We've got a run of customers, chip makers and sensor labs, who still work on 150 mm wafers and can't get a decent high-energy implanter any more. I want us to build one: a batch ion implanter with a rotating target, about 12 machines a year. Wafers come in standard 25-slot cassettes (SEMI M1 and E1). They want hydrogen, helium, boron and argon at 40 to 350 keV with up to 1.5 mA of beam, an even dose, and wafers tilted by up to 7° because their recipes say so. Their resist is ruined above 200 °C, and metal on the wafers is ruined product. At low dose I'd like 80 wafers an hour.

The front faces a clean room and everything else stands in the service area behind. One operator loads by hand, with the cassette set down no higher than 1.25 m, and must be able to change one cassette while another is being worked. With its doors shut the machine can take up 3.7 m across, 7.3 m front to back and 3.2 m up, including anything that sticks out. There's a 1.2 m service aisle down each side, and the floor is good for 16 t. There's a 400 V three-phase feeder of 80 A, air at 6 bar, nitrogen, argon, and plant water on G1 fittings.

People walk past it all day while it runs, so no badges, no special clothing, and no way to reach anything live. The ion source wears out every couple of weeks. Changing it mustn't let air into the wafer end, and a technician has to get at the target without taking the machine apart. This is a premium machine: uptime and clean wafers matter more than the last bit of cost, but don't sink money into tooling for a dozen a year.

**Design reasoning**

## What the beam does to a wafer

At the brief's limit the beam carries 1.5 mA × 350 kV = 525 W. On one 150 mm wafer (177 cm²) that is 3.0 W/cm². A black wafer at 200 °C radiates only about 0.6 W/cm² from both faces, so a single-wafer machine would depend entirely on clamping and cooling. Shared among 13 wafers it is at most 40 W each, or 0.23 W/cm².

Thirteen is half a cassette: two loads take 26, one more than the 25 slots. The odd pocket needs a dummy wafer to shield its pad; where that is kept is still to be settled. All 25 at the same spacing would need a disk about 1.6 m across. Thirteen pockets of 151 mm on a 720 mm circle leave 21 mm between neighbours on a 940 mm disk.

The disk is 6061 aluminium, coated with silicon so that the beam does not sputter metal onto the wafers. Its face is a 5° dish. At 1200 rpm a 27 g wafer feels 0.027 × 126² × 0.36 × sin 5° = 13 N into its silicone pad, and water runs in a channel under the pads. Rim stress is about ρv² = 2700 × 59² = 9 MPa in a plain ring, but the dose slot leaves only 8 mm of rim. The stress at its ends, start after start, is to be worked out before release. Thirteen sprung clamps hold the wafers when the disk is still.

## Where to sort the ions

The energy comes in two steps: 80 kV of extraction, then up to 320 kV down a column. The magnet sits between them. For argon at 80 keV on a 350 mm radius it needs 0.74 T. Sorting after full acceleration would need 0.74 × √(350/80) = 1.5 T at the brief's limit, and over four times the coil power, with mild steel near saturation. The price is a terminal at 320 kV that holds the magnet, source, supplies and a pump set.

The terminal stands on six epoxy posts 710 mm high (0.45 kV/mm). The column is six alumina rings, each 105 mm long, bonded to titanium electrodes: 53 kV a ring, or 0.5 kV/mm. The gas box floats with the source, so no gas line crosses the 80 kV.

## Moving the disk, not the beam

The beam stays fixed at 1550 mm above the floor. Wafers are easiest to lay down flat, so the disk lies almost flat for loading and pivots 90° upright, plus 7° for tilt.

To sweep the wafers, the disk could ride a linear slide. That needs a seal or bellows that follows about 200 mm sideways. Instead its arm swings about a trunnion outside the chamber, with the trunnion axis through the middle of a bellows only 108 mm long, which merely bends. From 630 mm away, 19° of swing gives 208 mm at the disk: a 150 mm wafer and 58 mm in all for turning round. A ball screw of 5 mm lead drives it. At 2.39 N m the motor gives about 2.7 kN, with 90% efficiency.

## A chamber that opens on the side

Disk, arm and drives all hang on the chamber's left wall, which is a door on rails. It rolls out 750 mm, which brings about three quarters of the disk out of the chamber; turning the disk brings round the rest. The air presses the door on with 1.08 × 1.23 m × 101 kPa = 134 kN. As a simply supported 40 mm plate it sees 0.35 × 0.101 × 1080²/40² = 26 MPa, perhaps double at the arm's hole, under half the 115 MPa at which 5083 yields. Lugs on the door hold the walls' free edges. The door is welded, through two upright plates, to a sled that floats on its carriages, so the chamber mouth locates it, not the rails.

## Two locks at hand height

Two locks, each with its own slit valve, let one cassette be changed while the other is worked. The cassette is set down at 1132 mm, and a lift with 210 mm of travel brings each slot to the transfer plane at 1345 mm. The lowest wafer needs 198.5 mm.

The lock door rises 400 mm on two 25 mm air cylinders held to 2.5 bar: 245 N, most of it spent on the door's own weight. It then draws in 4 mm onto its seal. Full pressure would hit a hand much harder.

## Walls against X-rays and high voltage

Electrons that run back up the column make X-rays. A ring at −4 kV at its earthed end stops most of them, and the walls and roof of the high-voltage room are lined with 4 mm lead, lapped at the seams. Seven guard locks, two trapped-key locks and the stop button drop the contactors, and a sprung bar then earths the terminal. Two earthing sticks hang on the right side.

The side top rails carry roof, upper trays and their lead. Over the 3.3 m between the cross frames, taken as simply supported, they could sag about 27 mm. So a header post stands over every wall post: it cuts the span to 1.47 m at most, and the sag to 27 × (1.47 / 3.3)⁴ = 1 mm.

## Making twelve a year

Nothing justifies a press tool or a die.
- Chamber walls are cut from 5083 plate, welded and then faced. Most other vacuum parts are milled or turned from 6061, with corners that a cutter can reach.
- Walls are mostly 2.5 mm steel trays, laser cut and folded, on frames of sawn and welded 60 mm tube.
- Slits, liners and cups that the beam strikes are graphite; the arc chamber and its slit are tungsten.
- Pumps, gate valves, bearings, fluid seals, motors, transformers and supplies are bought. Pump ports are ISO-F and KF, so pumps can be exchanged.

## Order of assembly

1. Level both bases on their wedges, then set the posts and terminal deck.
2. Build the analyser as the datum, then add source, supplies, column, lenses and cup.
3. Join the process chamber, then roll in its door with arm and disk.
4. Lower in the transfer chamber with robot and locks.
5. Fit pumps, lines and cabinets, and close the terminal.
6. Raise the clad walls, lay the roof and hang the lock doors.

## Check against the brief

- **Room:** met with the doors shut: 3363 of 3700 mm across lamp and water fittings, 6635 of 7300 mm with the console shelf, 2867 of 3200 mm to the exhaust collars. The widest open door reaches 0.82 m into the aisle.
- **Mass under 16 t:** met on an estimate of 13.5 t without water.
- **Cassette height:** met, 1132 of 1250 mm.
- **Clean-room side:** met, both locks and the console are on the front.
- **Standard wafers and cassettes; one changed while another runs:** met, with a nest for the 150 mm cassette's H-bar and a slit valve to each lock.
- **Tilt of 7°:** met, the pivot reaches 97°.
- **Energy:** the supplies add up to 400 kV. Clean transport at 40 keV, and 1.5 mA of each ion, are to be tested.
- **Even dose, wafers under 200 °C, metal on wafers, uptime:** to be tested. The scan bellows' life in swings is to be worked out first.
- **80 wafers an hour:** to be tested. With 25 wafers in two batches it allows 562 s a batch, of which spinning up and down takes about 50 s each at 8.2 N m.
- **Feeder and services:** met on paper, 54 A of 80 A; water enters by G1 bulkheads, air, nitrogen and argon by their own.
- **Source change:** met, a gate valve shuts off the column and all beyond it.
- **Access to the target:** not met. The rolled-out door leaves only 80 mm to the wall's posts on either side, and 355 mm between its top edge and the rail above. It needs a sealed hatch above the arm, through which pads can be changed from the floor; the reach, and the door's strength round the hatch, are to be checked.
- **Live parts:** guarded as above; the interlocks are to be proved on each machine.
- **Radiation:** the dose rate behind 4 mm of lead must be worked out before release, then surveyed at every seam and opening, and at the floor, which has no lead. If people work below, the room needs a lead floor too, about 0.45 t more.
- **Cost:** not costed. No dedicated press tools or dies are planned, but the source's epoxy bushing needs a mould.

One more weak spot is mine. I wanted 350 mm of air round the terminal; on the right the lead strips leave 346 mm, and cables tied over them take about 15 mm more. Those cables must run inside the hollow rail and posts instead, and their loops to the doors must stay behind the lead's face, or a spark could follow them to the buttons. Where they enter and leave the tubes is to be worked out. The terminal's hoops must sit 4 mm further in.

The hatch, this way for the cables, the hoops' shift and the lead floor are not in the model that follows yet. The first three hold up its release. The lead floor does too for each customer with people working below: which of them have?

design.py (build123d, millimetres) builds the pieces and their assembly, and ends with product, the parts list, where each made piece names the folder of its shop programs. Its other words: bodies: what moves as one, the first standing still; joins: how the copies of a body hold; joints: a tree, each at 0 in the pose drawn; stops: copies that meet at the end of a range; loops: pins that close a linkage; couples: gears, screws, belts and cables; followers: pushed along until they touch; springs: their two ends; order: each copy with the way it comes from, and how far; show: about six seconds of the product at work; stands: false if it is held, hung or bolted down; mounted: what a wall, door or bench holds; yearly: how many are made in a year; spec: the ratings, loads, sizes and flows of such a product; drives: what moves each axis; tools: tool points with their payload; harnesses: wires and cables with their ends, holds and runs, cut to length. Part 1 of 12:

FILE: design.py
"""Batch ion implanter with a rotating target: 13 wafers of 150 mm, 30 to 400 keV."""
from functools import cache
from math import asin, atan2, cos, degrees, dist, hypot, radians, sin, sqrt, tan

from build123d import *


# ---- Patterns of points ----
def grid(us, vs):
    return [(u, v) for u in us for v in vs]


def both(half, middle=0):
    return (middle - half, middle + half)


def corners(wide, high, at=(0, 0)):
    return grid(both(wide / 2, at[0]), both(high / 2, at[1]))


def shifted(points, by):
    return [(u + by[0], v + by[1]) for u, v in points]


def at_angle(radius, angle, at=(0, 0)):
    return (at[0] + radius * cos(radians(angle)), at[1] + radius * sin(radians(angle)))


def circle(diameter, count, at=(0, 0), start=None):
    """A bolt circle; it straddles the +x axis unless start is given."""
    return [at_angle(diameter / 2, (180 / count if start is None else start) + k * 360 / count, at) for k in range(count)]


# ---- Standards ----
ISO_F = {160: (225, 153, 150, 200, 8), 250: (335, 261, 250, 310, 12)}  # ISO 1609: outside, recess, bore, bolt circle, bolts M10
ISO_THICK, ISO_RECESS, RING_WEB = 16, 4.5, 3.9
KF = {25: (40, 26.2, 28, 24), 40: (55, 41.2, 44.5, 40)}  # ISO 2861: outside, recess, tube, bore
NIPPLE, KF_STUB, VALVE_LEG, TURBO_PORT = 70, 35, 65, (125, 170)
GATE_VALVE = {160: (70, 297, 565, 161), 250: (100, 469, 862, 269)}  # face to face, axis to bonnet, axis to the actuator's end, stroke
CRYOPUMP, CRYO_PORT = {250: (320, 600)}, (210, 260)  # vessel, overall; its roughing port
BEARINGS = {6012: (60, 95, 18), 6016: (80, 125, 22), 6020: (100, 150, 24), 6206: (30, 62, 16)}
PRESS, BEARING_FIT, SHRINK = 0.03, 0.012, 0.06  # interference of a pin, of a bearing's seat, and of what is shrunk in
CLEAR = {3: 3.4, 4: 4.5, 5: 5.5, 6: 6.6, 8: 9, 10: 11, 12: 13.5, 16: 17.5, 20: 22}
PITCH = {3: 0.5, 4: 0.7, 5: 0.8, 6: 1, 8: 1.25, 10: 1.5, 12: 1.75, 16: 2, 20: 2.5}
CAP_HEAD = {3: 5.5, 4: 7, 5: 8.5, 6: 10, 8: 13, 10: 16, 12: 18, 16: 24, 20: 30}
HEX_KEY = {3: 2.5, 4: 3, 5: 4, 6: 5, 8: 6, 10: 8, 12: 10, 16: 14, 20: 17}
HEX_HEAD = {8: (13, 5.3), 10: (16, 6.4), 12: (18, 7.5), 16: (24, 10)}
GROOVE_W, GROOVE_D, CORD = 6.8, 4, 5.3  # face groove; the cord is squeezed by a quarter
DOVETAIL_W, DOVETAIL_ANGLE, DOVETAIL_ENTRY = 9.5, 60, 10  # a groove that keeps its cord: width at the floor, flank, the cutter's way in
G1, G1_2, G1_4, G1_8, G1_PITCH = 33.25, 20.96, 13.16, 9.73, 2.309  # ISO 228
PIPE_PITCH = {G1_2: 1.814, G1_4: 1.337, G1_8: 0.907}
CLINCH_HOLE, KEY_ACCESS = 8.7, 12  # for a self-clinching nut M6; in a tube's near wall, for the head of a screw M6
LEAD_IN = 1  # chamfer at the mouth of a seat and on the end of a journal
EYE, EYE_DEPTH = 12, 22  # thread for an eye bolt ISO 3266 or a swivel hoist ring
LEAD_DENSITY = 0.01134  # g a mm3

# ---- Enclosure ----
HALF, LENGTH, HEIGHT = 1620, 6400, 2805
SKIN, DEPTH, LIP, LEAD = 2.5, 50, 35, 4  # folded trays
FOLD = 2 * SKIN  # outside radius of a bend
SILL_H, SILL_W = 20, 110
PANEL_Z, SEAM_Z, SEAM, CHAMFER = 35, 2230, 12, 30
PANEL_H, HEADER_Z = SEAM_Z - SEAM / 2 - PANEL_Z, SEAM_Z + SEAM / 2
HEADER_H = HEIGHT - HEADER_Z
JOINT, HINGE_GAP = 2, 12  # half gaps at a plain seam and at a hinged one
TUBE, TUBE_WALL, MID_RAIL_H = 60, 4, 100  # wall frames
FRAME_MID, FRAME_IN = DEPTH + TUBE / 2, DEPTH + TUBE
INSIDE = HALF - FRAME_IN
LOW_RAIL_Z, TOP_RAIL_Z = SILL_H + TUBE / 2, HEIGHT - SKIN - TUBE / 2
POST_Z, STUB_Z = SILL_H + TUBE, SEAM_Z + MID_RAIL_H / 2
POST_H, STUB_H = SEAM_Z - MID_RAIL_H / 2 - POST_Z, TOP_RAIL_Z - TUBE / 2 - STUB_Z
POST_BOLTS = (300, 1800)
LIP_SCREW, HEADER_SCREW, TOP_SCREW = 20, 160, 15  # fixed sheets and tubes are tapped, 2.5 to 4 pitches deep, in place of rivet nuts
PARTITION_Y = 3005
STRIP_X, STRIP_W, STRIP_T = 920, 130, 15
RIGHT_SEAMS = (440, 1275, 1665, 2335, PARTITION_Y, 3600, 4130, 4865, 5600)
LEFT_SEAMS = (440, 1040, 1710, 2380, PARTITION_Y, 3943, 4678, 5413)
REAR_PANEL_W, EDGE_SCREW = 1077, (RIGHT_SEAMS[0] - JOINT - DEPTH - 1) / 2  # a panel's screws stand half a corner panel from its edge
CENTRE_HALF, WING_IN = STRIP_X - STRIP_W / 2, STRIP_X + STRIP_W / 2
# Each tray: its wall, and from where to where along it
PANELS = {
    "Wing panel": [("front", -HALF, -WING_IN)],
    "Console panel": [("front", WING_IN, HALF)],
    "Rear panel": [("rear", *both(REAR_PANEL_W / 2, x)) for x in (0, *both(HALF - REAR_PANEL_W / 2))],
    "Corner panel": [("right", DEPTH + 1, RIGHT_SEAMS[0] - JOINT), ("left", DEPTH + 1, LEFT_SEAMS[0] - JOINT)],
    "Filler panel": [("right", RIGHT_SEAMS[1] + HINGE_GAP, RIGHT_SEAMS[2] - HINGE_GAP)],
    "Button panel": [("right", RIGHT_SEAMS[8] + HINGE_GAP, LENGTH - DEPTH - 1)],
    "Utility panel": [("left", LEFT_SEAMS[3] + HINGE_GAP, PARTITION_Y - JOINT)],
    "Side panel": [("left", PARTITION_Y + JOINT, LEFT_SEAMS[5] - HINGE_GAP), ("left", LEFT_SEAMS[7] + HINGE_GAP, LENGTH - DEPTH - 1)],
}
HEADER_SEAMS = (0, RIGHT_SEAMS[1], RIGHT_SEAMS[3], RIGHT_SEAMS[5], RIGHT_SEAMS[7], LENGTH)
LEFT_HEADER_SEAMS = (0, 1535, 2595, 3860, LENGTH - RIGHT_SEAMS[1], LENGTH)
RIGHT_HEADERS, LEFT_HEADERS = ([(wall, max(a + 1, SKIN + 0.5), min(b - 1, LENGTH - SKIN - 0.5)) for a, b in zip(seams, seams[1:])]
                               for wall, seams in (("right", HEADER_SEAMS), ("left", LEFT_HEADER_SEAMS)))
REAR_SEAM = HALF - (RIGHT_HEADERS[0][2] - RIGHT_HEADERS[0][1])
HEADERS = {
    "Wing header": [("front", -HALF, -WING_IN)],
    "Centre header": [("front", -CENTRE_HALF, CENTRE_HALF)],
    "Tower header": [("front", WING_IN, HALF)],
    "Rear header": [("rear", -HALF, REAR_SEAM - 2)],
    "Corner header": [RIGHT_HEADERS[0], LEFT_HEADERS[4], ("rear", REAR_SEAM, HALF)],
    "Short header": [RIGHT_HEADERS[1], LEFT_HEADERS[1]],
    "Side header": RIGHT_HEADERS[2:4] + LEFT_HEADERS[2:4],
    "Lamp header": [RIGHT_HEADERS[4]],
    "Long header": [LEFT_HEADERS[0]],
}
# Each door: its wall, its hinged seam and its free seam
DOORS = {
    "Service door": [("right", RIGHT_SEAMS[1], RIGHT_SEAMS[0])],
    "Power door": [("left", LEFT_SEAMS[1], LEFT_SEAMS[0])],
    "Station door": [("right", RIGHT_SEAMS[2], RIGHT_SEAMS[3]), ("right", RIGHT_SEAMS[4], RIGHT_SEAMS[3]), ("left", LEFT_SEAMS[1], LEFT_SEAMS[2]),
    ("left", LEFT_SEAMS[3], LEFT_SEAMS[2])],
    "Column door": [("right", RIGHT_SEAMS[4], RIGHT_SEAMS[5])],
    "Narrow door": [("right", RIGHT_SEAMS[6], RIGHT_SEAMS[5])],
    "Terminal door": [("right", RIGHT_SEAMS[6], RIGHT_SEAMS[7]), ("left", LEFT_SEAMS[5], LEFT_SEAMS[6]), ("left", LEFT_SEAMS[7], LEFT_SEAMS[6])],
    "Source door": [("right", RIGHT_SEAMS[8], RIGHT_SEAMS[7])],
}
LEAVES = [(wall, hinge, free, 1 if free > hinge else -1) for doors in DOORS.values() for wall, hinge, free in doors]
DOOR_SPANS = {name: [(wall, hinge + HINGE_GAP, free - JOINT) if free > hinge else (wall, free + JOINT, hinge - HINGE_GAP) for wall, hinge, free in doors] for name,
     doors in DOORS.items()}
SPANS = {**PANELS, **HEADERS, **DOOR_SPANS}
DOOR_DEPTH, DOOR_SWING = 48, 120
HINGE_D, HINGE_PIN, HINGE_L, HINGE_Z, KNUCKLE, KNUCKLES = 18, 10, 2100, 1130, 200, 5
KNUCKLE_Z = [(k + 0.25) * HINGE_L / KNUCKLES - HINGE_L / 2 for k in range(KNUCKLES)]  # turned over, a second hinge fits between them
# The lead round the high-voltage room laps at every seam: a pan in each tray, a folded lap behind each plain seam, flat strips on rails and posts
LEAD_LAP, LEAD_STRIP, LEAD_HOLE, LEAD_BRIDGE, LEAD_ROOM = 30, 180, 48, 72, 0.5
RAIL_LEAD_Z = (1, STUB_Z - LEAD_STRIP, HEIGHT - SKIN - LEAD - LEAD_ROOM - LEAD_STRIP)  # lower edges
SIDE_LEAD_Y, REAR_LEAD_L = (PARTITION_Y + TUBE / 2 + LEAD + LEAD_ROOM, LENGTH - FRAME_IN - LEAD_ROOM), 2 * (INSIDE - LEAD - LEAD_ROOM)
POST_LEAD_Z = (RAIL_LEAD_Z[0] + LEAD_STRIP + LEAD_ROOM, RAIL_LEAD_Z[1] - LEAD_ROOM)
LAPS = {"Middle panel lead": (-1, 1), "Corner header lead": [1], "Side header lead": [1], "Column door lead": [1], "Lapped door lead": [1]}  # at which ends
OWN_LINING = {"Rear panel-1": "Middle panel lead", "Terminal door-1": "Lapped door lead", "Terminal door-3": "Lapped door lead"}
CORNER_END = {"Corner header": -1, "Lamp header": 1, "Rear header": 1}
ASTRAGALS = {"Column door-1": "Narrow door-1", "Terminal door-1": "Source door-1", "Terminal door-3": "Terminal door-2"}  # its leaf, and the leaf that opens first
ASTRAGAL, ASTRAGAL_Z = (50, 30, 3), (POST_Z + 2, POST_Z + POST_H - 40)  # steel angle
ASTRAGAL_BACK = DOOR_DEPTH + LEAD_ROOM + ASTRAGAL[2]
STRIKER_FROM_EDGE, GUARD_HOLES = 45, grid(both(60), [FRAME_MID])
# One guard lock over each pair of leaves; that of a single leaf stands 100 in from its free seam
GUARD_AT = [(wall, free - way * 100 * (sum(leaf[::2] == (wall, free) for leaf in LEAVES) == 1)) for wall, _, free, way in LEAVES]
GUARDS = sorted(set(GUARD_AT))
SIDE_POSTS = {"right": [RIGHT_SEAMS[k] for k in (1, 2, 6, 8)], "left": [LEFT_SEAMS[k] for k in (1, 3, 5, 7)]}
CROSS_FRAMES = (FRAME_MID, PARTITION_Y, LENGTH - FRAME_MID)
SIDE_ANCHORS, END_ANCHORS, ANCHOR_HOLE, ANCHOR_ACCESS = (700, 3200, 5700), both(1280), 10, 20
ROOF_T, ROOF_LAP, ROOF_SHEETS = 4, 28, (2, 3)  # flat sheets over each room, with a joist under each seam
ROOF_Z, JOIST_L = HEIGHT - SKIN + ROOF_T, 2 * (INSIDE - LEAD - 2)
FRONT_ROOF_W, REAR_ROOF_W = ((b - a) / sheets for a, b, sheets in zip(CROSS_FRAMES, CROSS_FRAMES[1:], ROOF_SHEETS))
ROOF_Y = [start + (k + 0.5) * wide for start, wide, sheets in zip(CROSS_FRAMES, (FRONT_ROOF_W, REAR_ROOF_W), ROOF_SHEETS) for k in range(sheets)]
JOIST_Y, PARTITION_TOP = (ROOF_Y[1] - FRONT_ROOF_W / 2, *both(REAR_ROOF_W / 2, ROOF_Y[3])), HEIGHT - 5
EXHAUST_X, EXHAUST_D, EXHAUST_WALL, COLLAR_D, COLLAR_T = 950, 110, 3.2, 195, 14
BEAM_Z, BEAM_HOLE = 1550, 232
PARTITION_SCREWS = grid((250, 1380), (LOW_RAIL_Z, SEAM_Z))
RAIL_TIES, FRONT_TIES, POST_TIES, TIE_SPAN, TIE_HOLE = range(280, 6100, 320), range(1280, -1300, -320), (1900, 1600, 1300), 20, 7
TIE_PAIR = grid([0], both(TIE_SPAN / 2))
PARTITION_WAYS = (((180, 300), (175, 275)), ((INSIDE - 55, INSIDE), (STUB_Z, STUB_Z + 50)))  # for cables, fibres and hoses

# ---- Front: centre panel, console, lamps; right side: sticks and buttons ----
SUB, SUB_WALL, SPLIT_Z = 50, 3, 734
SUB_X, SUB_BOLT_Z = CENTRE_HALF - SUB / 2, (PANEL_Z + LIP_SCREW, PANEL_Z + PANEL_H - LIP_SCREW)
STRIP_SCREW_Z, STRIP_TAP = (*SUB_BOLT_Z, HEADER_Z + LIP_SCREW, TOP_RAIL_Z), 11.5  # from behind, through the rails
FACE_SCREW_X = [-835 + 334 * k for k in range(6)]
LOWER_SCREWS = grid(FACE_SCREW_X, [53]) + grid(both(FACE_SCREW_X[-1]), (388, 722))
UPPER_SCREWS = grid(FACE_SCREW_X, [2206]) + grid(both(FACE_SCREW_X[-1]), (746, 1070, 1392, 1725)) + grid([0], (1070, 1392))
LOCK_X, LOCK_Z, LOCK_W, LOCK_TOP, LOCK_LOW, LOCK_RING = 375, 1269, 380, 1675, 1030, 464
SLOT_X, SLOT_W, SLOT_Z = 257, 28, (826, 1310)
CONSOLE_X = 1300
MONITOR_W, MONITOR_H, MONITOR_D, MONITOR_Z, VESA = 465, 328, 52, 1351, 100
SHELF_W, SHELF_D, SHELF_H, SHELF_Z, SHELF_T = 560, 235, 83, 1100, 2
SHELF_LIP, SHELF_HOLES = 40, grid(both(220), (15, SHELF_H - 15))
POCKET_W, POCKET_H, POCKET_D, POCKET_Z = 388, 32, 36, 927
TOWER_X, TOWER_Z, TOWER_OUT, TOWER_D, TOWER_DROP, TOWER_BASE, TOWER_LENS = 1565, 2730, 60, 56, 108, 54, 46
LAMP_Y, LAMP_Z, LAMP_BASE, LAMP_LENS, LAMP_STUD = 6340, 2720, 18, 110, 16
STICK_Y = {"Column door": 3400, "Source door": 5040}
STICK_OUT, STICK_D, STICK_Z, STICK_L, HOOK_D, HOOK_R = 55, 32, 802, 490, 8, 17
HANGER_T, HANGER_Z, HANGER_HOLES, CLIP_Z, KEY_LOCK_Z, EARTH_STUD_Z = 9.5, 1400, grid([0], both(30)), 988, 1490, 774
STICK_SCREWS = shifted(HANGER_HOLES, (0, HANGER_Z)) + [(0, CLIP_Z)]
HOOK_TOP, HOOK_SPAN = HANGER_Z + 10 + HOOK_R + HOOK_D - STICK_Z, 2 * HOOK_R + 2
HOOK_LINE = [(0, 0, STICK_L - 40), (0, 0, HOOK_TOP), (0, HOOK_SPAN, HOOK_TOP), (0, HOOK_SPAN, HANGER_Z - 10 - STICK_Z)]
BUTTON_Y, BUTTON_Z, BUTTON_HOLE = 5890, (1228, 1173, 1098), 22.3
DOOR_TIE = (28, KEY_LOCK_Z + 70)  # on the hinged flange, for the key lock's cable
UTILITY_PORTS = grid(both(60), [450]) + grid([230], (330, 230, 430))  # water in and out, air, nitrogen, argon

# ---- Load locks: x from a lock's middle ----
WAFER_D, WAFER_T, WAFER_FLAT, WAFER_Z = 150, 0.675, 57.5, 1345  # SEMI M1
WAFER_FLAT_X = sqrt(WAFER_D ** 2 - WAFER_FLAT ** 2) / 2
FACE_T, MOUTH_W, MOUTH_H, MOUTH_R, MOUTH_LAND, FACE_BEVEL, FACE_BEVEL_ANGLE = 20, 322, 338, 22, 12, 16, 30
MOUTH_SEAL = (MOUTH_W + 2 * MOUTH_LAND, MOUTH_H + 2 * MOUTH_LAND, MOUTH_R + MOUTH_LAND)
LOCK_DEPTH, LOCK_FLOOR, LOCK_WALL, LOCK_BACK, LOCK_FOOT = 280, 1060, 20, 30, 140
LOCK_PORT, LOCK_PORT_D, LOCK_NECK = (175, 1340), 90, 70
LOCK_GAUGE, LOCK_VENT, LOCK_EYE = (80, 190), (-80, 190), (0, LOCK_DEPTH - LOCK_BACK / 2)
DOOR_W, DOOR_H, DOOR_T, DOOR_EDGE_T, DOOR_CHAMFER, DOOR_LIFT, DOOR_DRAW = 570, 396, 30, 12, 1.5, 400, 4
DOOR_Z, DOOR_FACE = LOCK_Z - DOOR_LIFT, -FACE_T - DOOR_DRAW - DOOR_T
DOOR_SCREWS = corners(27, 100)
WINDOW_W, WINDOW_H, WINDOW_RIM, GLASS_LAP, GLASS_T = 106, 188, 21, 10, 10
GLASS_SEAT = GLASS_T + 0.5  # the frame holds the glass on its O-ring, and only the vacuum draws it onto its seat
GLASS, WINDOW_SEAL = (WINDOW_W + 2 * GLASS_LAP, WINDOW_H + 2 * GLASS_LAP, 14), (WINDOW_W + 8, WINDOW_H + 8, 12)
WINDOW_SCREWS = corners(WINDOW_W + 31, 120) + grid([0], both(WINDOW_H / 2 + 15.5))
RODLESS, RODLESS_Y, BRACKET_Z, BRACKET, BRACKET_T = 52, 16, 1170, (90, 60, 160), 10
CLAMP_ELBOWS = grid(both(5), [-30])  # they reach through the slot to a hose loop behind the panel
BRACKET_HOLES, CYLINDER_HOLES = grid([SLOT_X - LOCK_W / 2], both(60)), grid([0], both(60, BRACKET_Z - DOOR_Z))
CASSETTE_Y, TABLE_W, TABLE_D, TABLE_Z, TABLE_T, LIFT_STROKE = 125, 186, 200, 1132, 10, 210
NEST, NEST_DEPTH, H_BAR, H_BAR_DEPTH = (179, 160, 8.5), 3, (140, 7, 3.4), 2.5  # for the H-bar end of a 150 mm cassette, SEMI E1
# The lift under the lock, about the cassette's axis
LIFT_ROD, LIFT_FLANGE_T, LIFT_BELLOWS, LIFT_SCREW_X, LIFT_RAIL_X, LIFT_LEAD, LIFT_OVERRUN = 20, 12, (46, 26, 330), 60, 130, 3, 4
LIFT_ARM_Z = LOCK_FLOOR - LIFT_FLANGE_T - LIFT_BELLOWS[2] - 12
LIFT_MOTOR_Z, LIFT_CARRIAGE_Z, LIFT_RAIL_Z, LIFT_RAIL_L = LIFT_ARM_Z - 66, LIFT_ARM_Z + 32, LIFT_ARM_Z + 144, 300
LIFT_FLANGE_HOLES, LIFT_FRAME_HOLES, LIFT_RAIL_HOLES, LIFT_NUT_HOLES = circle(80, 3, start=0), grid([168], both(22)), (-60, 60, 120), grid([0], both(16))
NEMA_23, NEMA_23_PILOT, LIFT_NUT_D, LIFT_FLATS, TABLE_HUB = corners(47.14, 47.14), 38.1, 22, 14, 8

# ---- Slit valves, transfer chamber, robot, orienter
SLIT_W, SLIT_H, SLIT_FACE, SLIT_STROKE, SLIT_SEAL = 222, 32, 50, 42, (246, 56, 14)  # SEMI E21, low slit
SLIT_SCREWS, SLIT_BOLTS = corners(296, 60), corners(410, 60)
TRANSFER_Y, TRANSFER_HALF, TRANSFER_Z, TRANSFER_WALL = (LOCK_DEPTH + SLIT_FACE, 1100), 610, (1160, 1390), 30
TRANSFER_MID, TRANSFER_ROOM = sum(TRANSFER_Y) / 2, (1120, 710, 50)
TRANSFER_EYES = grid(both(250, TRANSFER_MID), [TRANSFER_Z[1] - 50])
LID_T, LID_SEAL, LID_SCREWS = 30, (1148, 738, 64), corners(1188, 600, (0, TRANSFER_MID))
ROBOT_AT, ROBOT_Z, LINK, REACH, ROBOT_LIFT, FOLDED = (0, 720), 1203, 250, 330, 12, -8
LINK_T, HAND_T, ACTUATOR_H, BLADE_T, BLADE_W, BLADE_POCKET = 22, 10, 40, 2, 60, 0.5
ROBOT_HOLES, CASE_HOLES, OUTPUT_HOLES, BLADE_HOLES = circle(200, 4), circle(82, 3, start=0), circle(36, 3), grid([50], both(18))
LINK_FLOOR, WIRE_BORE, LINK_TIES = 5, 14, (75, 160)
ORIENTER_AT, ORIENTER_HOLES, SENSOR_HOLES = (-400, 930), circle(90, 3), grid([-110], both(22))
ORIENTER_FLAT, CHUCK_SCREW_Z = 5, 57
TRANSFER_PUMP_AT, TRANSFER_GAUGE_AT, FEEDTHROUGH_AT = (380, 900), (-380, 520), (-480, 1010)

# ---- End station
SITES, SITE_CIRCLE, SITE_H, CONE, DISK_D, DISK_T, HUB_Z, HUB_R = 13, 720, 190, 5, 940, 16, 150, 110
CLAMP_PIN_SEAT = 3.97  # reamed for a pin 4 m6
HUB_T, HUB_FLANGE, HUB_SEAL, DOSE_SLOT = 18, 120, 70, (8, 208, 3.5, (0, 358))  # slot and rim reach a beam's height past the wafers
# The disk's water runs out beside the dose slot, once round under the pads, and back on the slot's other side
WATER_WAY, WATER_WAY_DEPTH, HUB_PORTS, PLUG_L = 6, 8, grid(both(10), [24]), 10
CHANNEL, CHANNEL_H, COVER_SEAT, COVER_T, COVER_Z, SIPHON, SIPHON_TOP = (24, 18), 5.5, (32, 12), 5, 179, 10, 115
SHAFT_WAYS = ((16, SIPHON_TOP - 20), (SIPHON, SIPHON_TOP + 16))  # the water comes back round the union's feed tube
BALANCE_D, BALANCE_Z, BALANCE_AT = 50, 190, [at_angle(420, angle) for angle in both(180 / SITES, -90)]  # two pockets make up for the dose slot
SITE_POCKET, PAD_T, PIN_HOLE, PIN_HOLES = 151, 0.5, 8, [(-40, -25), (40, -25), (0, 30)]
CLAMP_PIVOT, CLAMP_TIP, CLAMP_W, CLAMP_SWING, CLAMP_SPRING, CLAMP_SPRING_AT = (88, -31), 73.5, 10, 15.2, (6, 4.8, 22.5), (56, -28.5)
LUG, LUG_Z, LUG_LAND, CLAMP_SLOT = (28, 14, 3, (0, -275)), (146, 166), (260, 286), (CLAMP_W + 0.4, 36, 3, (0, -274))  # under each clamp
WALL, CHAMBER_X, PIVOT_Z = 40, (-520, 540), 1175
CHAMBER_Y, CHAMBER_Z = (TRANSFER_Y[1] + SLIT_FACE, TRANSFER_Y[1] + SLIT_FACE + 1120), (PIVOT_Z - 620, PIVOT_Z + 650)
PIVOT_Y, CHAMBER_MID_Z = sum(CHAMBER_Y) / 2, sum(CHAMBER_Z) / 2
LOAD_Y = PIVOT_Y - SITE_CIRCLE / 2 * cos(radians(CONE)) - SITE_H * sin(radians(CONE))
LOAD_Z = PIVOT_Z - SITE_CIRCLE / 2 * sin(radians(CONE)) + SITE_H * cos(radians(CONE))
CHAMBER_SEAL = (CHAMBER_Y[1] - CHAMBER_Y[0] - WALL, CHAMBER_Z[1] - CHAMBER_Z[0] - WALL, 30)
SEAL_PINCH, PINCH_L = 4.8, 8  # the door's groove is this narrow at twelve places, and holds its cord there
PINCHES = grid(both(CHAMBER_SEAL[0] / 2), (-450, 0, 450)) + grid((-380, 0, 380), both(CHAMBER_SEAL[1] / 2))
WELD_BEVEL, DOOR_LUG, LUG_PLAY = 15, (200, 20, 8), 0.5  # a lug on the door carries the middle of each wall's free edge
DRAW_SCREWS, DRAW_GRIP, DRAW_TURNS = corners(CHAMBER_SEAL[0] + 8, CHAMBER_SEAL[1] + 8, (PIVOT_Y, CHAMBER_MID_Z)), 28, 16
WALL_EYES, DOOR_EYES = grid(both(400), [CHAMBER_Z[1] - 100]), grid([CHAMBER_X[0] - WALL / 2], both(300))
CRYO_AT, CHAMBER_GAUGE_AT, CHAMBER_VENT_AT, ROUGHING_AT = (1950, 1100), (300, 1500), (200, 1540), (1450, 800)
LIFTER_STROKE, LIFTER_TOP, LIFTER_HOLES, LIFT_PIN = 60, LOAD_Z - 135, circle(100, 3), (4, 5, 87)  # the pin: thread, rod, length
CAM_SLOPE, CAM_W, LIFTER_FLATS = [(103, 57), (97, 37)], 20, (13, 4)  # on the rod: across, long
STOP_HOLE, STOP_SEAL, STOP_HOLES, STOP_BASE, STOP_CONTACT = 126, 140, circle(190, 4), (215, 20), (25, 22)
STOP_PORT, STOP_WAY, CONTACT_PIN, STOP_W, STOP_BORE, STOP_Z = 104, (-14, STOP_BASE[1] / 2), 45, 80, 60, (15, 85)
STOP_MAGNET_AT = (0, STOP_Z[1] - 15)
# Spin head: z along the spin axis from the arm's axis
HEAD_W, HEAD_Z, HEAD_SEAL, HEAD_HOLES, HEAD_CAP_HOLES, DISK_HOLES = 190, (-190, 115), 140, circle(168, 4), corners(150, 150), circle(100, 4)
RESOLVER_HOLES, RESOLVER_Z, UNION_PORTS, UNION_PORT_Z = grid([0], both(56)), -85, grid([-70], both(5)), -28
SPIN_JOURNALS = [  # diameter, from, to: for the resolver, the lower bearing, the rotor, the upper bearing, the seal and the disk
    (40 + PRESS, -105, -82), (BEARINGS[6012][0] + BEARING_FIT, -70, -52), (72 + SHRINK, -52, 22), (BEARINGS[6016][0] + BEARING_FIT, 22, 60), (85, 60, HUB_Z - 15),
    (HUB_FLANGE - 0.08, HUB_Z - 15, HUB_Z)]
SPIN_THREAD = (60, SPIN_JOURNALS[0][2], SPIN_JOURNALS[1][1])  # M60 x 2, for the lock nut KM12
UPPER_BEARING_Z, END_FLOAT = 38, 0.2
SPIN_SEATS = [  # for the lower bearing, a light press; the stator, which is bonded; and the upper bearing, which slides
    (BEARINGS[6012][1] - BEARING_FIT, RESOLVER_Z, -52), (115.1, -45, UPPER_BEARING_Z - END_FLOAT), (BEARINGS[6016][1] + 0.02, UPPER_BEARING_Z - END_FLOAT, HEAD_Z[1])]
SPIN_MOUTHS = [(*SPIN_SEATS[0][:2], 1)] + [(d, top, -1) for d, _, top in SPIN_SEATS[1:]]
# Scan arm and its drives: x from the disk's axis, y and z from the arm's axis
HUB_SEAT = (82, 26)  # bored in the arm's tube
ARM_D, ARM_BORE, ARM_END, ARM_FLANGE_T, ARM_SEAL, ARM_HOLES = 110, 80, -940, 16, 100, circle(140, 4)
SCAN_BELLOWS, BELLOWS_FLANGE_T, BELLOWS_SEAL, BELLOWS_HOLES = (186, 156, 108), 16, 176, circle(225, 4)
DOOR_X = CHAMBER_X[0] - WALL
TRUNNION_X = DOOR_X - BELLOWS_FLANGE_T - SCAN_BELLOWS[2] / 2
PIVOT_SEAL_X = DOOR_X - 2 * BELLOWS_FLANGE_T - SCAN_BELLOWS[2]
HOUSING_X, HOUSING_HALF, PIVOT_BEARING_X = (-968, PIVOT_SEAL_X - 15), 130, (-814, -910)
PIVOT_SEATS = [(BEARINGS[6020][1] - BEARING_FIT, *span) for span in ((PIVOT_BEARING_X[0], HOUSING_X[1]), (HOUSING_X[0], PIVOT_BEARING_X[1] + BEARINGS[6020][2]))]
PIVOT_MOTOR_HOLES, PIVOT_HUB_HOLES, CRADLE_HOLES = circle(205, 4), circle(60, 6), [(-760, 90), (-760, -90), (-900, 0)]
CRADLE_T, CHEEK_IN, CHEEK_T, DOG_SLOT, KEY_WINDOW = 20, 155, 30, (20, 8), (56, 24, 10, (-38, 0))
TRUNNION_SEAT, GIMBAL_SEAT, DOOR_GRIP = 28, 18, (36, 120, 17, (TRUNNION_X - 22, -130))
TRUNNION_JOURNALS = [(TRUNNION_SEAT + SHRINK, HOUSING_HALF + 1, HOUSING_HALF + CRADLE_T), (BEARINGS[6206][0] + BEARING_FIT, HOUSING_HALF + CRADLE_T, CHEEK_IN + CHEEK_T)]
SCREW_Z, NUT_X, YOKE_X, SCAN_LEAD, SCAN_RANGE, TILT = -400, -760, -960, 5, (-8.5, 10.5), 7  # at any tilt the beam turns round 18 or more beyond the wafers
LIMITS_AT = [at_angle(335, SCAN_RANGE[1] - 99, (TRUNNION_X, 0)), at_angle(413, SCAN_RANGE[0] - 118.5, (TRUNNION_X, 0))]  # the cradle's edges trip them just past the range
NUT_TRAVEL = [round(dist(at_angle(NUT_X - TRUNNION_X, angle, at_angle(SCREW_Z, angle + 90, (TRUNNION_X, 0))), (YOKE_X, SCREW_Z))) for angle in SCAN_RANGE]  # from the yoke
SCAN_COLLAR, SCAN_OVERRUN = (38, 15), 2  # a stop collar, faced with 6 of urethane, catches the nut before the disk's rim can meet the chamber
YOKE_FLOAT = 1  # the nut block locates the screw sideways, and the yoke follows it
NUT_HOLES, SUPPORT_HOLES, SCAN_MOTOR_HOLES = circle(51, 4), circle(70, 4), circle(90, 4)
DECK_Z, ROLL_OUT, DOOR_RAIL_Y, DOOR_RAIL_X, DOOR_RAIL_L, DOOR_RAIL_HOLES = 170, 750, 220, -750, 1360, (-660, -240, 240, 540)
DOOR_CARRIAGES, SLED_Z, SLED_T, SLED_X = grid((-130, -620), both(DOOR_RAIL_Y)), DECK_Z + 40, 25, (-660, -80)
SLED_HOLES, SHOULDER_SCREW = [(x, y * (1 + 17.5 / DOOR_RAIL_Y)) for x, y in DOOR_CARRIAGES], (8, 30, 11)  # shoulder, its length, thread

# ---- Beam line, from the process chamber back to the terminal
SHOWER_W, SHOWER_L, GUN_NOSE, APERTURE, APERTURE_T = 200, 180, 30, 24, 20
SHOWER_Y = CHAMBER_Y[1] + SHOWER_L / 2
BEAM_VALVE_Y = CHAMBER_Y[1] + SHOWER_L + NIPPLE + RING_WEB
CUP_BOX, CUP_BOX_Z, CUP_PORT_Z, CUP_STROKE, CUP_W, CUP_INSULATOR = 260, (-100, 170), 45, 80, 64, 10
CUP_CONTACT, CUP_VENT, CUP_GAUGE_AT, LIFTER_SEAL = (95, 0), (95, -55), (-80, -30), 70
COLD_FACE, MAGNET, MAGNET_STUD, FLAG_MAGNET_AT = 50, (25, 7), 6, (12, -3)  # both Faraday cups sit on water-cooled metal, and have two magnets across the mouth
CUP_ROD, CUP_FOOT_T = (-CUP_STROKE - 140, CUP_BOX_Z[1] - CUP_W / 2 - CUP_INSULATOR), 12
CUP_Y = BEAM_VALVE_Y + GATE_VALVE[160][0] + RING_WEB + NIPPLE + CUP_BOX / 2
LENS_TUBE, LENS_BORE, LENS_END, LENS_Y = 110, 100, 3560, (3160, 3385)
LENS_OUT, LENS_IN, LENS_L, LENS_POLE, LENS_COIL, LENS_FOOT, LENS_RELIEF = 220, 170, 140, 70, (32, 80), (60, 35), 22
LENS_GRIP = 25  # under the head of the screw that joins two quadrants
LENS_FIXTURE = [at_angle(100, 45), *[at_angle(195, angle) for angle in both(8, 45)]]  # holes by which a quadrant is held on the mill
TRAP, TRAP_HUB, TRAP_PIN_Z, COLUMN_FOOT = (110, 84, 37.5), (140, 46), 32, (150, 24, 30)  # the foot: wide, high, its screws from the flange's face
TRAP_SEAT = TRAP[1] / 2 + 1 + CONTACT_PIN
STAGES, COLUMN_RING, ELECTRODE_T, COLUMN_FLANGE, RESISTOR_R = 6, (260, 200, 105), 4, (340, 30), 145
STAGE, COLUMN_Y = COLUMN_RING[2] + ELECTRODE_T, LENS_END + RING_WEB
COLUMN_END = COLUMN_Y + 2 * COLUMN_FLANGE[1] + STAGES * STAGE - ELECTRODE_T

# ---- High-voltage terminal
TERMINAL_AT, TERMINAL_W, TERMINAL_L, TERMINAL_R = (130, 5090), 2000, 1614, 150
TERMINAL_Z, TERMINAL_T, TERMINAL_TOP, SHELL_T, SHELL_LEG, HATCH_FLANGE = 880, 40, 2250, 3, 200, 90
TERMINAL_FLOOR, HOOP_D, HOOP_WALL, HOOP_IN = TERMINAL_Z + TERMINAL_T, 80, 3, 10
TERMINAL_FRONT = TERMINAL_AT[1] - TERMINAL_L / 2 - SHELL_T
HOOP_LINE = [(a * (TERMINAL_W / 2 - HOOP_IN), b * (TERMINAL_L / 2 - HOOP_IN), 0) for a, b in ((1, 0), (1, -1), (-1, -1), (-1, 0))]
POSTS_AT = grid(both(800, TERMINAL_AT[0]), (4480, 5130, 5780))
TERMINAL_EYES = corners(TERMINAL_W - 2 * TERMINAL_R, TERMINAL_L - 2 * TERMINAL_R)
SHELL_SCREWS = grid(both(450), [TERMINAL_Z + TERMINAL_T / 2])
HATCH_SCREWS, HATCH_NUTS = grid(both(500), [TERMINAL_Z + TERMINAL_T / 2]), grid([TERMINAL_W / 2 - HATCH_FLANGE + 20], [0])  # all in the lee of the hoops
DECK_VENTS, ROOF_VENTS = grid([-880], (-550, -350, -150)), grid([-550], range(160, 561, 40))  # air for the supplies
# The analyser is drawn in the first quadrant about the middle of its bend
BEND_R, BEND_Y, POLE_W, POLE_GAP, POLE_H, COIL_W, COIL_H = 350, 4720, 200, 90, 120, 90, 110
YOKE_R, LEG_R, YOKE_T, YOKE_Z = (230, 710), 570, 120, POLE_GAP / 2 + POLE_H
POLE_BOLTS, LEG_BOLTS = [at_angle(BEND_R, a) for a in (25, 65)], [at_angle((LEG_R + YOKE_R[1]) / 2, a) for a in (20, 70)]
YOKE_FEET, YOKE_FOOT_IN = (300, 640), 60
GUIDE_W, GUIDE_WALL, GUIDE_END, LINER_T, LINER_SEAT, LINER_ARC, COOLER_D = 150, 10, 154, 10, 1.5, 44.8, 12
COOLER_R, COOLER_ARC, COOLER_LEG, COOLER_WALL = BEND_R + (GUIDE_W + COOLER_D) / 2, 50, 460, 2
COOLER_CORNER = at_angle(COOLER_R / cos(radians(COOLER_ARC / 2)), 45)
COOLER_WAYS = both(90 + COOLER_ARC / 2, 45)  # its ends stand out from between the coils
COOLER_LINE = [(*point, 0) for point in (at_angle(COOLER_LEG, COOLER_WAYS[0], COOLER_CORNER), COOLER_CORNER, at_angle(COOLER_LEG, COOLER_WAYS[1], COOLER_CORNER))]
SOURCE_VALVE_Y = BEND_Y - GUIDE_END - ISO_THICK - RING_WEB
DRIFT_L, SLIT_SEAT, MASS_SLIT, MASS_SLIT_HOLES = 120, 90, (6, 60), grid([0], both(58))
DRIFT_BELLOWS_L = SOURCE_VALVE_Y - GATE_VALVE[160][0] - RING_WEB - DRIFT_L - COLUMN_END
# The source has z = 0 on the face of its slit, z away from the analyser and y up
SOURCE_X, SOURCE_Y, SOURCE_BOX, SOURCE_BORE, SOURCE_FRONT, SOURCE_WALL = 2 * BEND_R, BEND_Y + BEND_R, 340, 230, 104, 30
SOURCE_BACK, SOURCE_PUMP_Z, SOURCE_GAUGE_Z = GUIDE_END + ISO_THICK + RING_WEB - BEND_R, -46, -100
BUSHING_L, BUSHING_D, BUSHING_SEAL, BUSHING_HOLES, SOURCE_HOLES = 150, 296, 246, circle(316, 4), circle(274, 6)
SOURCE_FACE, SOURCE_FLANGE_T, NOSE_Z, NOSE_T, TERMINAL_POST = SOURCE_FRONT + BUSHING_L, 25, 90, 20, 25
STUD_Z, SOURCE_TUBE, PILOT_L, ARC_RETURN = SOURCE_FACE + SOURCE_FLANGE_T + 10 - NOSE_Z, (170, 148), 4, (-60, -65)
SOURCE_END, SLIT_RIDGE, PILOT_D = SOURCE_FACE + SOURCE_FLANGE_T, 3, SOURCE_BORE - 0.2
ARC_W, ARC_L, ARC_Z, ARC_WALL, ARC_AXIS, CATHODE_D, CATHODE_GAP, FILAMENT_D, FILAMENT_LEG = 40, 76, (4, 44), 6, 21, 20, 1.25, 2, 4.5
ARC_HOLES, ARC_SLIT_HOLES, HOLDER_T = grid([0], both(12)), grid(both(17), [0]), 8
HOLDER_AT, FILAMENT_AT, JAW_SCREW = (36, 48), (20, 60), 4
FILAMENT_R, FILAMENT_Y = 4, (29.65 + FILAMENT_D / 2, FILAMENT_AT[1] + HOLDER_T / 2)  # its tip stands 0.65 behind the cathode's cap
FILAMENT_LINE = [(side * FILAMENT_LEG, FILAMENT_Y[k], 0) for side, k in ((-1, 1), (-1, 0), (1, 0), (1, 1))]
JAWS = {"Cathode": (CATHODE_D, 13), "Repeller": (6, 6), "Filament": (FILAMENT_D, 3.5)}  # stem, half the jaws
FEEDTHROUGHS = grid([HOLDER_AT[0]], both(HOLDER_AT[1])) + grid(both(FILAMENT_AT[0]), [FILAMENT_AT[1]])
EXTRACTION_GAP, GAP_RANGE, STEM_D, STEM_Z, STEM_PORT_Z, SOURCE_VENT = 12, (6, 30), 24, -106, -112, (-100, -120)
MOUNT_Z, MOUNT_HOLES, GROUND_HOLES, SUPPRESSION_HOLES = -SLIT_RIDGE - EXTRACTION_GAP - 35, grid([0], (75, 95)), grid(both(30), [0]), grid([0], both(52))
STEM_FLAT, MANIPULATOR_HOLES = STEM_Z + 9, circle(100, 3, (0, STEM_PORT_Z), -90)
SUPPRESSION_CONTACT, SOURCE_WAY, SOURCE_PORT, SOURCE_EYES = (0, -90), (-95, SOURCE_FACE + 15), 105, grid(both(130), [SOURCE_PUMP_Z])
SOURCE_YOKE_W, SOURCE_YOKE_T, SOURCE_COIL, SOURCE_YOKE_HOLES = 80, 40, (35, 78), grid(both(120), [ARC_AXIS])
# The gas box stands on insulators at the source's potential, so that no gas crosses the 80 kV; 150 of air lie round both.
# It faces the right hatch; x runs along its open side and y inward
GAS_BOX_AT, GAS_BOX, GAS_T, GASES, GAS_PITCH = (961, 4576), (280, 170, 860), 3, ("hydrogen", "helium", "boron trifluoride", "argon"), 56
GAS_POST, GAS_POSTS_AT, GAS_PLATE_T, GAS_FLANGE, GAS_DUCT_Y = (60, 250), grid(both(100), [85]), 6, 27, 105
GAS_FLOOR, DUCT_AT = TERMINAL_FLOOR + GAS_POST[1] + GAS_PLATE_T, (GAS_BOX_AT[0] - GAS_DUCT_Y, GAS_BOX_AT[1])
DUCT_FOOT, DUCT_IN_ROOF, DUCT_INLET_Z = GAS_FLOOR + GAS_BOX[2] + GAS_PLATE_T, (DUCT_AT[0], DUCT_AT[1] - ROOF_Y[3]), 150
GAS_X = [(k - (len(GASES) - 1) / 2) * GAS_PITCH for k in range(len(GASES))]
BOTTLE_Y, BOTTLE_D, BOTTLE_H, BOTTLE_RACK_Z, MFC_Z, MFC_L, MFC_AXIS, GAS_TUBE = 29, 51, 470, 220, 688, 260, 12.7, 6.35
MFC_HOLES, GAS_COVER_SCREWS = [(-9, -34.5), (9, 34.5)], grid(both(GAS_BOX[0] / 2 - 17), [GAS_BOX[2] / 2 + 20])
GAS_Y, MANIFOLD_Z = GAS_BOX[1] - GAS_T - MFC_AXIS, MFC_Z + MFC_L / 2
GAS_CONTROLLER, GAS_CONTROLLER_Z, GAS_CONTROLLER_HOLES = (180, 60, 110), 200, grid(both(70), [0])
GAS_WALL, GAS_R, GAS_END, GAS_OUTLET = 0.9, 19, SOURCE_END - 11, (GAS_X[-1] + 15, 14)
GAS_GROOVE = ((-BUSHING_D / 2, 10 - SOURCE_TUBE[1] / 2), both(5), (GAS_END - 4, SOURCE_END))  # the gas line lies sunk in the source's flange
ELBOW_STUB, ELBOW_UNION = GAS_END - NOSE_Z - NOSE_T, 32  # from the elbow's corner to its seat in the source, and to its weld end
PIGTAIL_LINE = [(0, BOTTLE_Y, BOTTLE_H), (0, BOTTLE_Y, BOTTLE_H + 40), (0, GAS_Y, BOTTLE_H + 40), (0, GAS_Y, MFC_Z - MFC_L / 2)]
GAS_EXIT = (GAS_X[-1] + 20, GAS_BOX_AT[0] - SOURCE_X - GAS_END, BEAM_Z - GAS_FLOOR)  # beside the last bottle's neck
GAS_LINE = [(x, y, MANIFOLD_Z + GAS_OUTLET[1]) for x, y in ((GAS_OUTLET[0], GAS_Y), *grid([GAS_OUTLET[0] + 32], (GAS_Y, GAS_Y - 60)))] + [
    (GAS_EXIT[0], GAS_Y - 60, GAS_EXIT[2]), GAS_EXIT, (SOURCE_Y - ELBOW_UNION - GAS_BOX_AT[1], *GAS_EXIT[1:])]
RACK_AT, RACK, RACK_FOOT, RACK_BOX, SUPPLY_H, SUPPLY_D = (-825, 5450), (560, 600, 800), 200, (250, 160), 177.8, 520
SUPPLY_HOLES = grid(both(232.5), [SUPPLY_H / 2])  # rack 19
SUPPLIES = {
    "Analyser supply": ("magnet power supply 45 V 180 A, 19 inch, 4 U", 38000),
    "Extraction supply": ("high-voltage power supply 80 kV 25 mA with a cable well, 19 inch, 4 U", 32000),
    "Suppression supply": ("power supply 2 kV 20 mA and 20 V 30 A with fibre link, 19 inch, 4 U", 18000),
}
SUPPLY_LEVELS = [44 + k * SUPPLY_H for k in (0, 1, 3)]  # a bay stays free over the extraction supply, for its air
# The source's own supply floats with it, on the cap of a transformer behind the gas box. The 80 kV reach that cap inside the casting, from a well in its foot
SOURCE_TRANSFORMER, SOURCE_TRANSFORMER_AT, SOURCE_TRANSFORMER_HOLES = (240, 320), (590, GAS_BOX_AT[1]), circle(280, 2, start=45)
TRANSFORMER_CAN, TRANSFORMER_CAP, SHED, SHED_PITCH = 95, 40, 25, 34
SOURCE_SUPPLY, SOURCE_SUPPLY_FOOT, SOURCE_SUPPLY_HOLES, SOURCE_OUTPUT = ((-140, 190), both(90), (0, 150)), 5, grid([0], both(102)), (165, -15)
WELL_D, WELL_DEPTH, WELL_THREAD, WELL_PITCH, WELL_SEAT, WELL_BOSS, PLUG_TAIL = 24, 200, 36, 1.5, 15, 60, 70
SUPPLY_WELL, SUPPLY_WELL_Y, TRANSFORMER_WELL, TRANSFORMER_WELL_X = (110, SUPPLY_H / 2), SUPPLY_D + 20, (0, 55), -SOURCE_TRANSFORMER[0] / 2 - 10

# ---- Bases, stands, pumps and services
BASE_W, BASE_L, BASE_Y, BASE_TUBE, BASE_WALL, DECK_T, WEDGE = 2880, 2780, (1550, 4460), 100, 6, 12, (200, 120, 58)
BEAM_X, BASE_END = (BASE_W - BASE_TUBE) / 2, (BASE_L - BASE_TUBE) / 2
CROSS_BEAMS = ([*both(BASE_END, BASE_Y[0]), 1195, 2225], [*both(BASE_END, BASE_Y[1]), 3750, 4480, 5130])
WEDGES_AT, INNER_WEDGES = corners(2 * BEAM_X, BASE_L - 900), grid([0], (1195, 2225, 4480, 5130))
STAND_T, STAND_R, STAND_D, STAND_HOLE, STAND_TIE, STAND_TAP = 8, 10, 80, 50, 5, 23
# Each stand: width, foot and top, its screws along it, and where its copies stand (x, y, turn)
STANDS = {
    "Lock stand": (1140, (DECK_Z, LOCK_FLOOR), [x for lock in both(LOCK_X) for x in both(LOCK_FOOT, lock)], [(0, LOCK_DEPTH - STAND_HOLE, 180)]),
    "Transfer stand": (680, (DECK_Z, TRANSFER_Z[0]), both(280), [(-550, TRANSFER_MID, -90), (550, TRANSFER_MID, 90)]),
    "Chamber stand": (1020, (DECK_Z, CHAMBER_Z[0]), both(450), [(0, CHAMBER_Y[0] + 55, 0), (0, CHAMBER_Y[1] - 55, 180)]),
    "Cup stand": (300, (DECK_Z, BEAM_Z + CUP_BOX_Z[0]), both(100), [(0, CUP_Y, 0)]),
    "Lens stand": (300, (DECK_Z, BEAM_Z - LENS_OUT), both(LENS_FOOT[0]), [(0, y + LENS_FOOT[1], 0) for y in LENS_Y] + [(0, LENS_END - COLUMN_FOOT[2], 0)]),
    "Analyser stand": (460, (TERMINAL_FLOOR, BEAM_Z - YOKE_Z - YOKE_T), both((YOKE_FEET[1] - YOKE_FEET[0]) / 2),
                       [(BEND_R - YOKE_FOOT_IN, BEND_Y + sum(YOKE_FEET) / 2, -90), (BEND_R - sum(YOKE_FEET) / 2, BEND_Y + YOKE_FOOT_IN, 180)]),
}
DRY_PUMP, PUMP_INLET, PUMP_EXHAUST, STATION_PUMP_AT = (620, 280, 400), -93, 200, (1000, 2560)
SOURCE_PUMP_AT = (SOURCE_X + SOURCE_PUMP_Z, SOURCE_Y + SOURCE_BOX / 2 + RING_WEB + TURBO_PORT[1])  # both pumps are placed by their inlets
ANCHORS, ANCHOR_LUG = {"Dry pump": grid([150], both(160)), "Helium compressor": grid([150], both(245)), "Water unit": [(-320, 150), (320, -150)]}, (56, 14)
PUMP_ANCHORS = shifted(ANCHORS["Dry pump"], (-PUMP_INLET, 0))
FORELINE_Z, FORELINE_R, BRANCH_D, SOCKET, LINE_BELLOWS = 400, 90, 40, 5, 100
COMPRESSOR, COMPRESSOR_AT, WATER_UNIT, WATER_UNIT_AT = (500, 450, 560), (1120, 1950), (600, 460, 950), (-1000, 2698)
HELIUM_PORTS, WATER_PORTS = grid([28], both(25)), grid(both(60), [PANEL_Z + UTILITY_PORTS[0][1] - DECK_Z])
WATER_MANIFOLD, WATER_MANIFOLD_AT, AIR_UNIT_AT, VALVE_ISLAND_AT = (420, 110, 50), (-30, 2560), (-1100, 2210), (1000, 328)

WATER_OUTLETS, GALLERY = range(-150, 151, 60), 30
AIR_UNIT_FEET, ISLAND_FEET, DECK_EARTH_AT, WALL_EARTH_X, RAIL_EARTH_Y = grid(both(95), [0]), grid([0], both(95)), (-900, 328), -700, 4380
AIR_FOOT_T, STACK_FOOT_T, MANIFOLD_SEAT = 8, 14, 35
TRANSFORMER, TRANSFORMER_AT, TRANSFORMER_HOLES = (420, 520), (-850, 3720), circle(480, 3)
MULTIPLIER, MULTIPLIER_AT, MULTIPLIER_HOLES = (300, 1250), (850, 3720), circle(380, 3)
EARTH_AT, EARTH_Z, EARTH_BAR, EARTH_HOLES, EARTH_FEET = (-100, 4800), 60, (740, 40, 8), grid(both(12), [0]), grid(both(55), [60])
REAR_EARTH_AT = (EARTH_AT[0] - 100, EARTH_AT[1])
EARTH_SWING = degrees(asin((TERMINAL_Z - EARTH_BAR[1] / 2 - DECK_Z - EARTH_Z) / EARTH_BAR[0]))
# A cabinet has x along its door and y inward. Each row on its plate: height, and its devices
CABINET, CABINET_Y, CABINET_IN, PLATE_Y, DIN_L = (600, 400, 1800), 755, 400, 370, 456
CABINET_FEET, TOP_ROW = grid(both(230), [200]), 1550
GLAND_Y, GLAND_D, ROOF_GLAND_Y, ENTRY_W, PLATE_TIE_Z = 327, 50, 1150, 460, 250
DEVICES = {  # what it is, width, height, depth, grams, pitch of its terminals
    "Circuit breaker": ("circuit breaker 3-pole 400 V, adjustable 8 to 32 A", 54, 85, 70, 360, 18),
    "Contactor": ("safety contactor 63 A, three poles and mirror contact, coil 24 V", 55, 122, 120, 950, 16),
    "Control supply": ("control power supply 400 V to 24 V 16 A and 48 V 10 A, rail mount", 85, 125, 128, 1500, 7.5),
    "Beam line supply": ("programmable DC supply 400 V to 40 V 16 A, rail mount", 70, 125, 128, 1200, 7.5),
    "Terminal row": ("row of rail terminals, 21 for 4 mm2, 5.2 wide, and 11 for 10 mm2, 8.2 wide, with bridges, earths and fuses", 200, 60, 48, 480, 6.2),  # at their mean pitch
    "Controller": ("PLC with CAN, Ethernet and fibre link, 24 V, 64 in 48 out, fused sensor supply", 240, 100, 75, 1100, 3.5),
    "Computer": ("rail computer 24 V 60 W", 90, 150, 130, 1600, 5),
    "Safety relay": ("two-channel safety relay, 24 V, for doors and stop button", 45, 99, 114, 300, 4),
    "Servo drive": ("servo drive 400 V 1.5 kW, rail mount", 70, 168, 180, 1600, 7.5),
    "Axis drive": ("three-axis stepper and servo drive 48 V 8 A with safe torque off, rail mount", 55, 120, 110, 450, 5),
}
ROWS = {
    "left": {1250: {"Circuit breaker": (-180, -100, -20, 60)}, 950: {"Contactor": (-200, -140), "Control supply": [-60], "Beam line supply": (20, 100, 180)},
             620: {"Terminal row": both(105)}},
    "right": {1250: {"Safety relay": [20], "Computer": [160]}, 950: {"Servo drive": (-180, -100, -20), "Axis drive": (80, 140, 200)},
              620: {"Controller": [-105], "Terminal row": [120]}},
}

# ---- Boards
BOARDS, BOARD_H, BOARD_T, CARRIER_X, CARRIER_H = {"Dose board": 80, "Interlock board": 160}, 100, 1.6, -40, 24
DOSE_PLUG = ["+24V", "GND", "PULSE_DISK", "PULSE_CUP", "LEVEL_DISK", "LEVEL_CUP", "RANGE", "GND"]
# The safety chain: guard locks, key locks, stop button, key switch. Each link has a contact in channel A and one in B
CHAIN = [f"Guard lock-{k + 1}" for k in range(len(GUARDS))] + [f"Contact block-{k}" for k in (1, 2, 4, 5)]
FIELD_NETS = {**{link: [f"{channel}{n + k}" for channel in "AB" for k in (0, 1)] + ["MAGNETS", "GND"] * (n < len(GUARDS)) for n, link in enumerate(CHAIN)},
              "Contact block-3": ["RESET1", "RESET2", "READY", "GND"], "Tower arm-1": ["RED", "GREEN", "AMBER", "GND"], "Warning lamp arm-1": ["HV_ON", "GND"]}
FIELD_PLUGS = {"J3": CHAIN[:2], "J4": CHAIN[2:4], "J5": CHAIN[4:6], "J6": [*CHAIN[6:8], "Warning lamp arm-1"], "J7": [CHAIN[8], "Tower arm-1"],
               "J8": [*CHAIN[9:], "Contact block-3"]}
INTERLOCK_PLUGS = {"J1": ["+24V", "GND", "A0", f"A{len(CHAIN)}", "B0", f"B{len(CHAIN)}", "RESET1", "RESET2", "HV_ON", "GND"],
                   "J2": [f"SHUT{n + 1}" for n in range(len(CHAIN))] + ["LOCK", "RED", "GREEN", "AMBER", "READY"],
                   **{ref: [net for copy in copies for net in FIELD_NETS[copy]] for ref, copies in FIELD_PLUGS.items()}}
PLUG_AT = {"Dose board": {"J1": (0, 39), "J2": (-19, -37), "J3": (19, -37)},
           "Interlock board": {"J1": (-52, 38), "J2": (34, 38), **{ref: (x, y) for ref, (y, x) in zip(FIELD_PLUGS, grid((-20, -37), (-52, 0, 52)))}}}

# ---- Cable ways
TRAY_X, TRAY_Y, LAY_Z, LOCK_DUCT_Z, LOCK_DUCT_TIE_Z, DUCT_X, DUCT_Z = 730, (328, 1108, 2330, 2880), DECK_Z + 25, 925, 420, 250, (780, 1110, 1390)
REAR_TRAY_X, REAR_TRAY_Y = 240, (3110, TRANSFORMER_AT[1], EARTH_AT[1] - 70)
REAR_TRAY_SCREWS, TRAY_SLOT = grid([REAR_TRAY_X], (3300, 4700)), (20, 7)
TERMINAL_TRAY_X, TERMINAL_TRAY_Y, DECK_WAY, DECK_WAY_D = (-480, -90), (4500, 4900, 5680), (REAR_TRAY_X, 4620), 70
TERMINAL_TRAY_SCREWS = [(TERMINAL_TRAY_X[0], 4700), (TERMINAL_TRAY_X[1], 5200)]
FEED_AT, HV_STUD_AT = (TERMINAL_TRAY_X[0], DECK_Z + 2 * TRANSFORMER[1] - 44), (MULTIPLIER_AT[0], DECK_Z + MULTIPLIER[1] - 70)  # in the front shell
CHAIN_Y, CHAIN_X, CHAIN_R, CHAIN_BOX, CHAIN_BRACKET = PIVOT_Y + 330, -640, 100, (60, 36), (120, 10)
CHAIN_FOOT, CHAIN_Z, CHAIN_SPARE, BRIDGE_H = CHAIN_X - ROLL_OUT / 2, DECK_Z + 1 + CHAIN_BOX[1] / 2, 80, 6
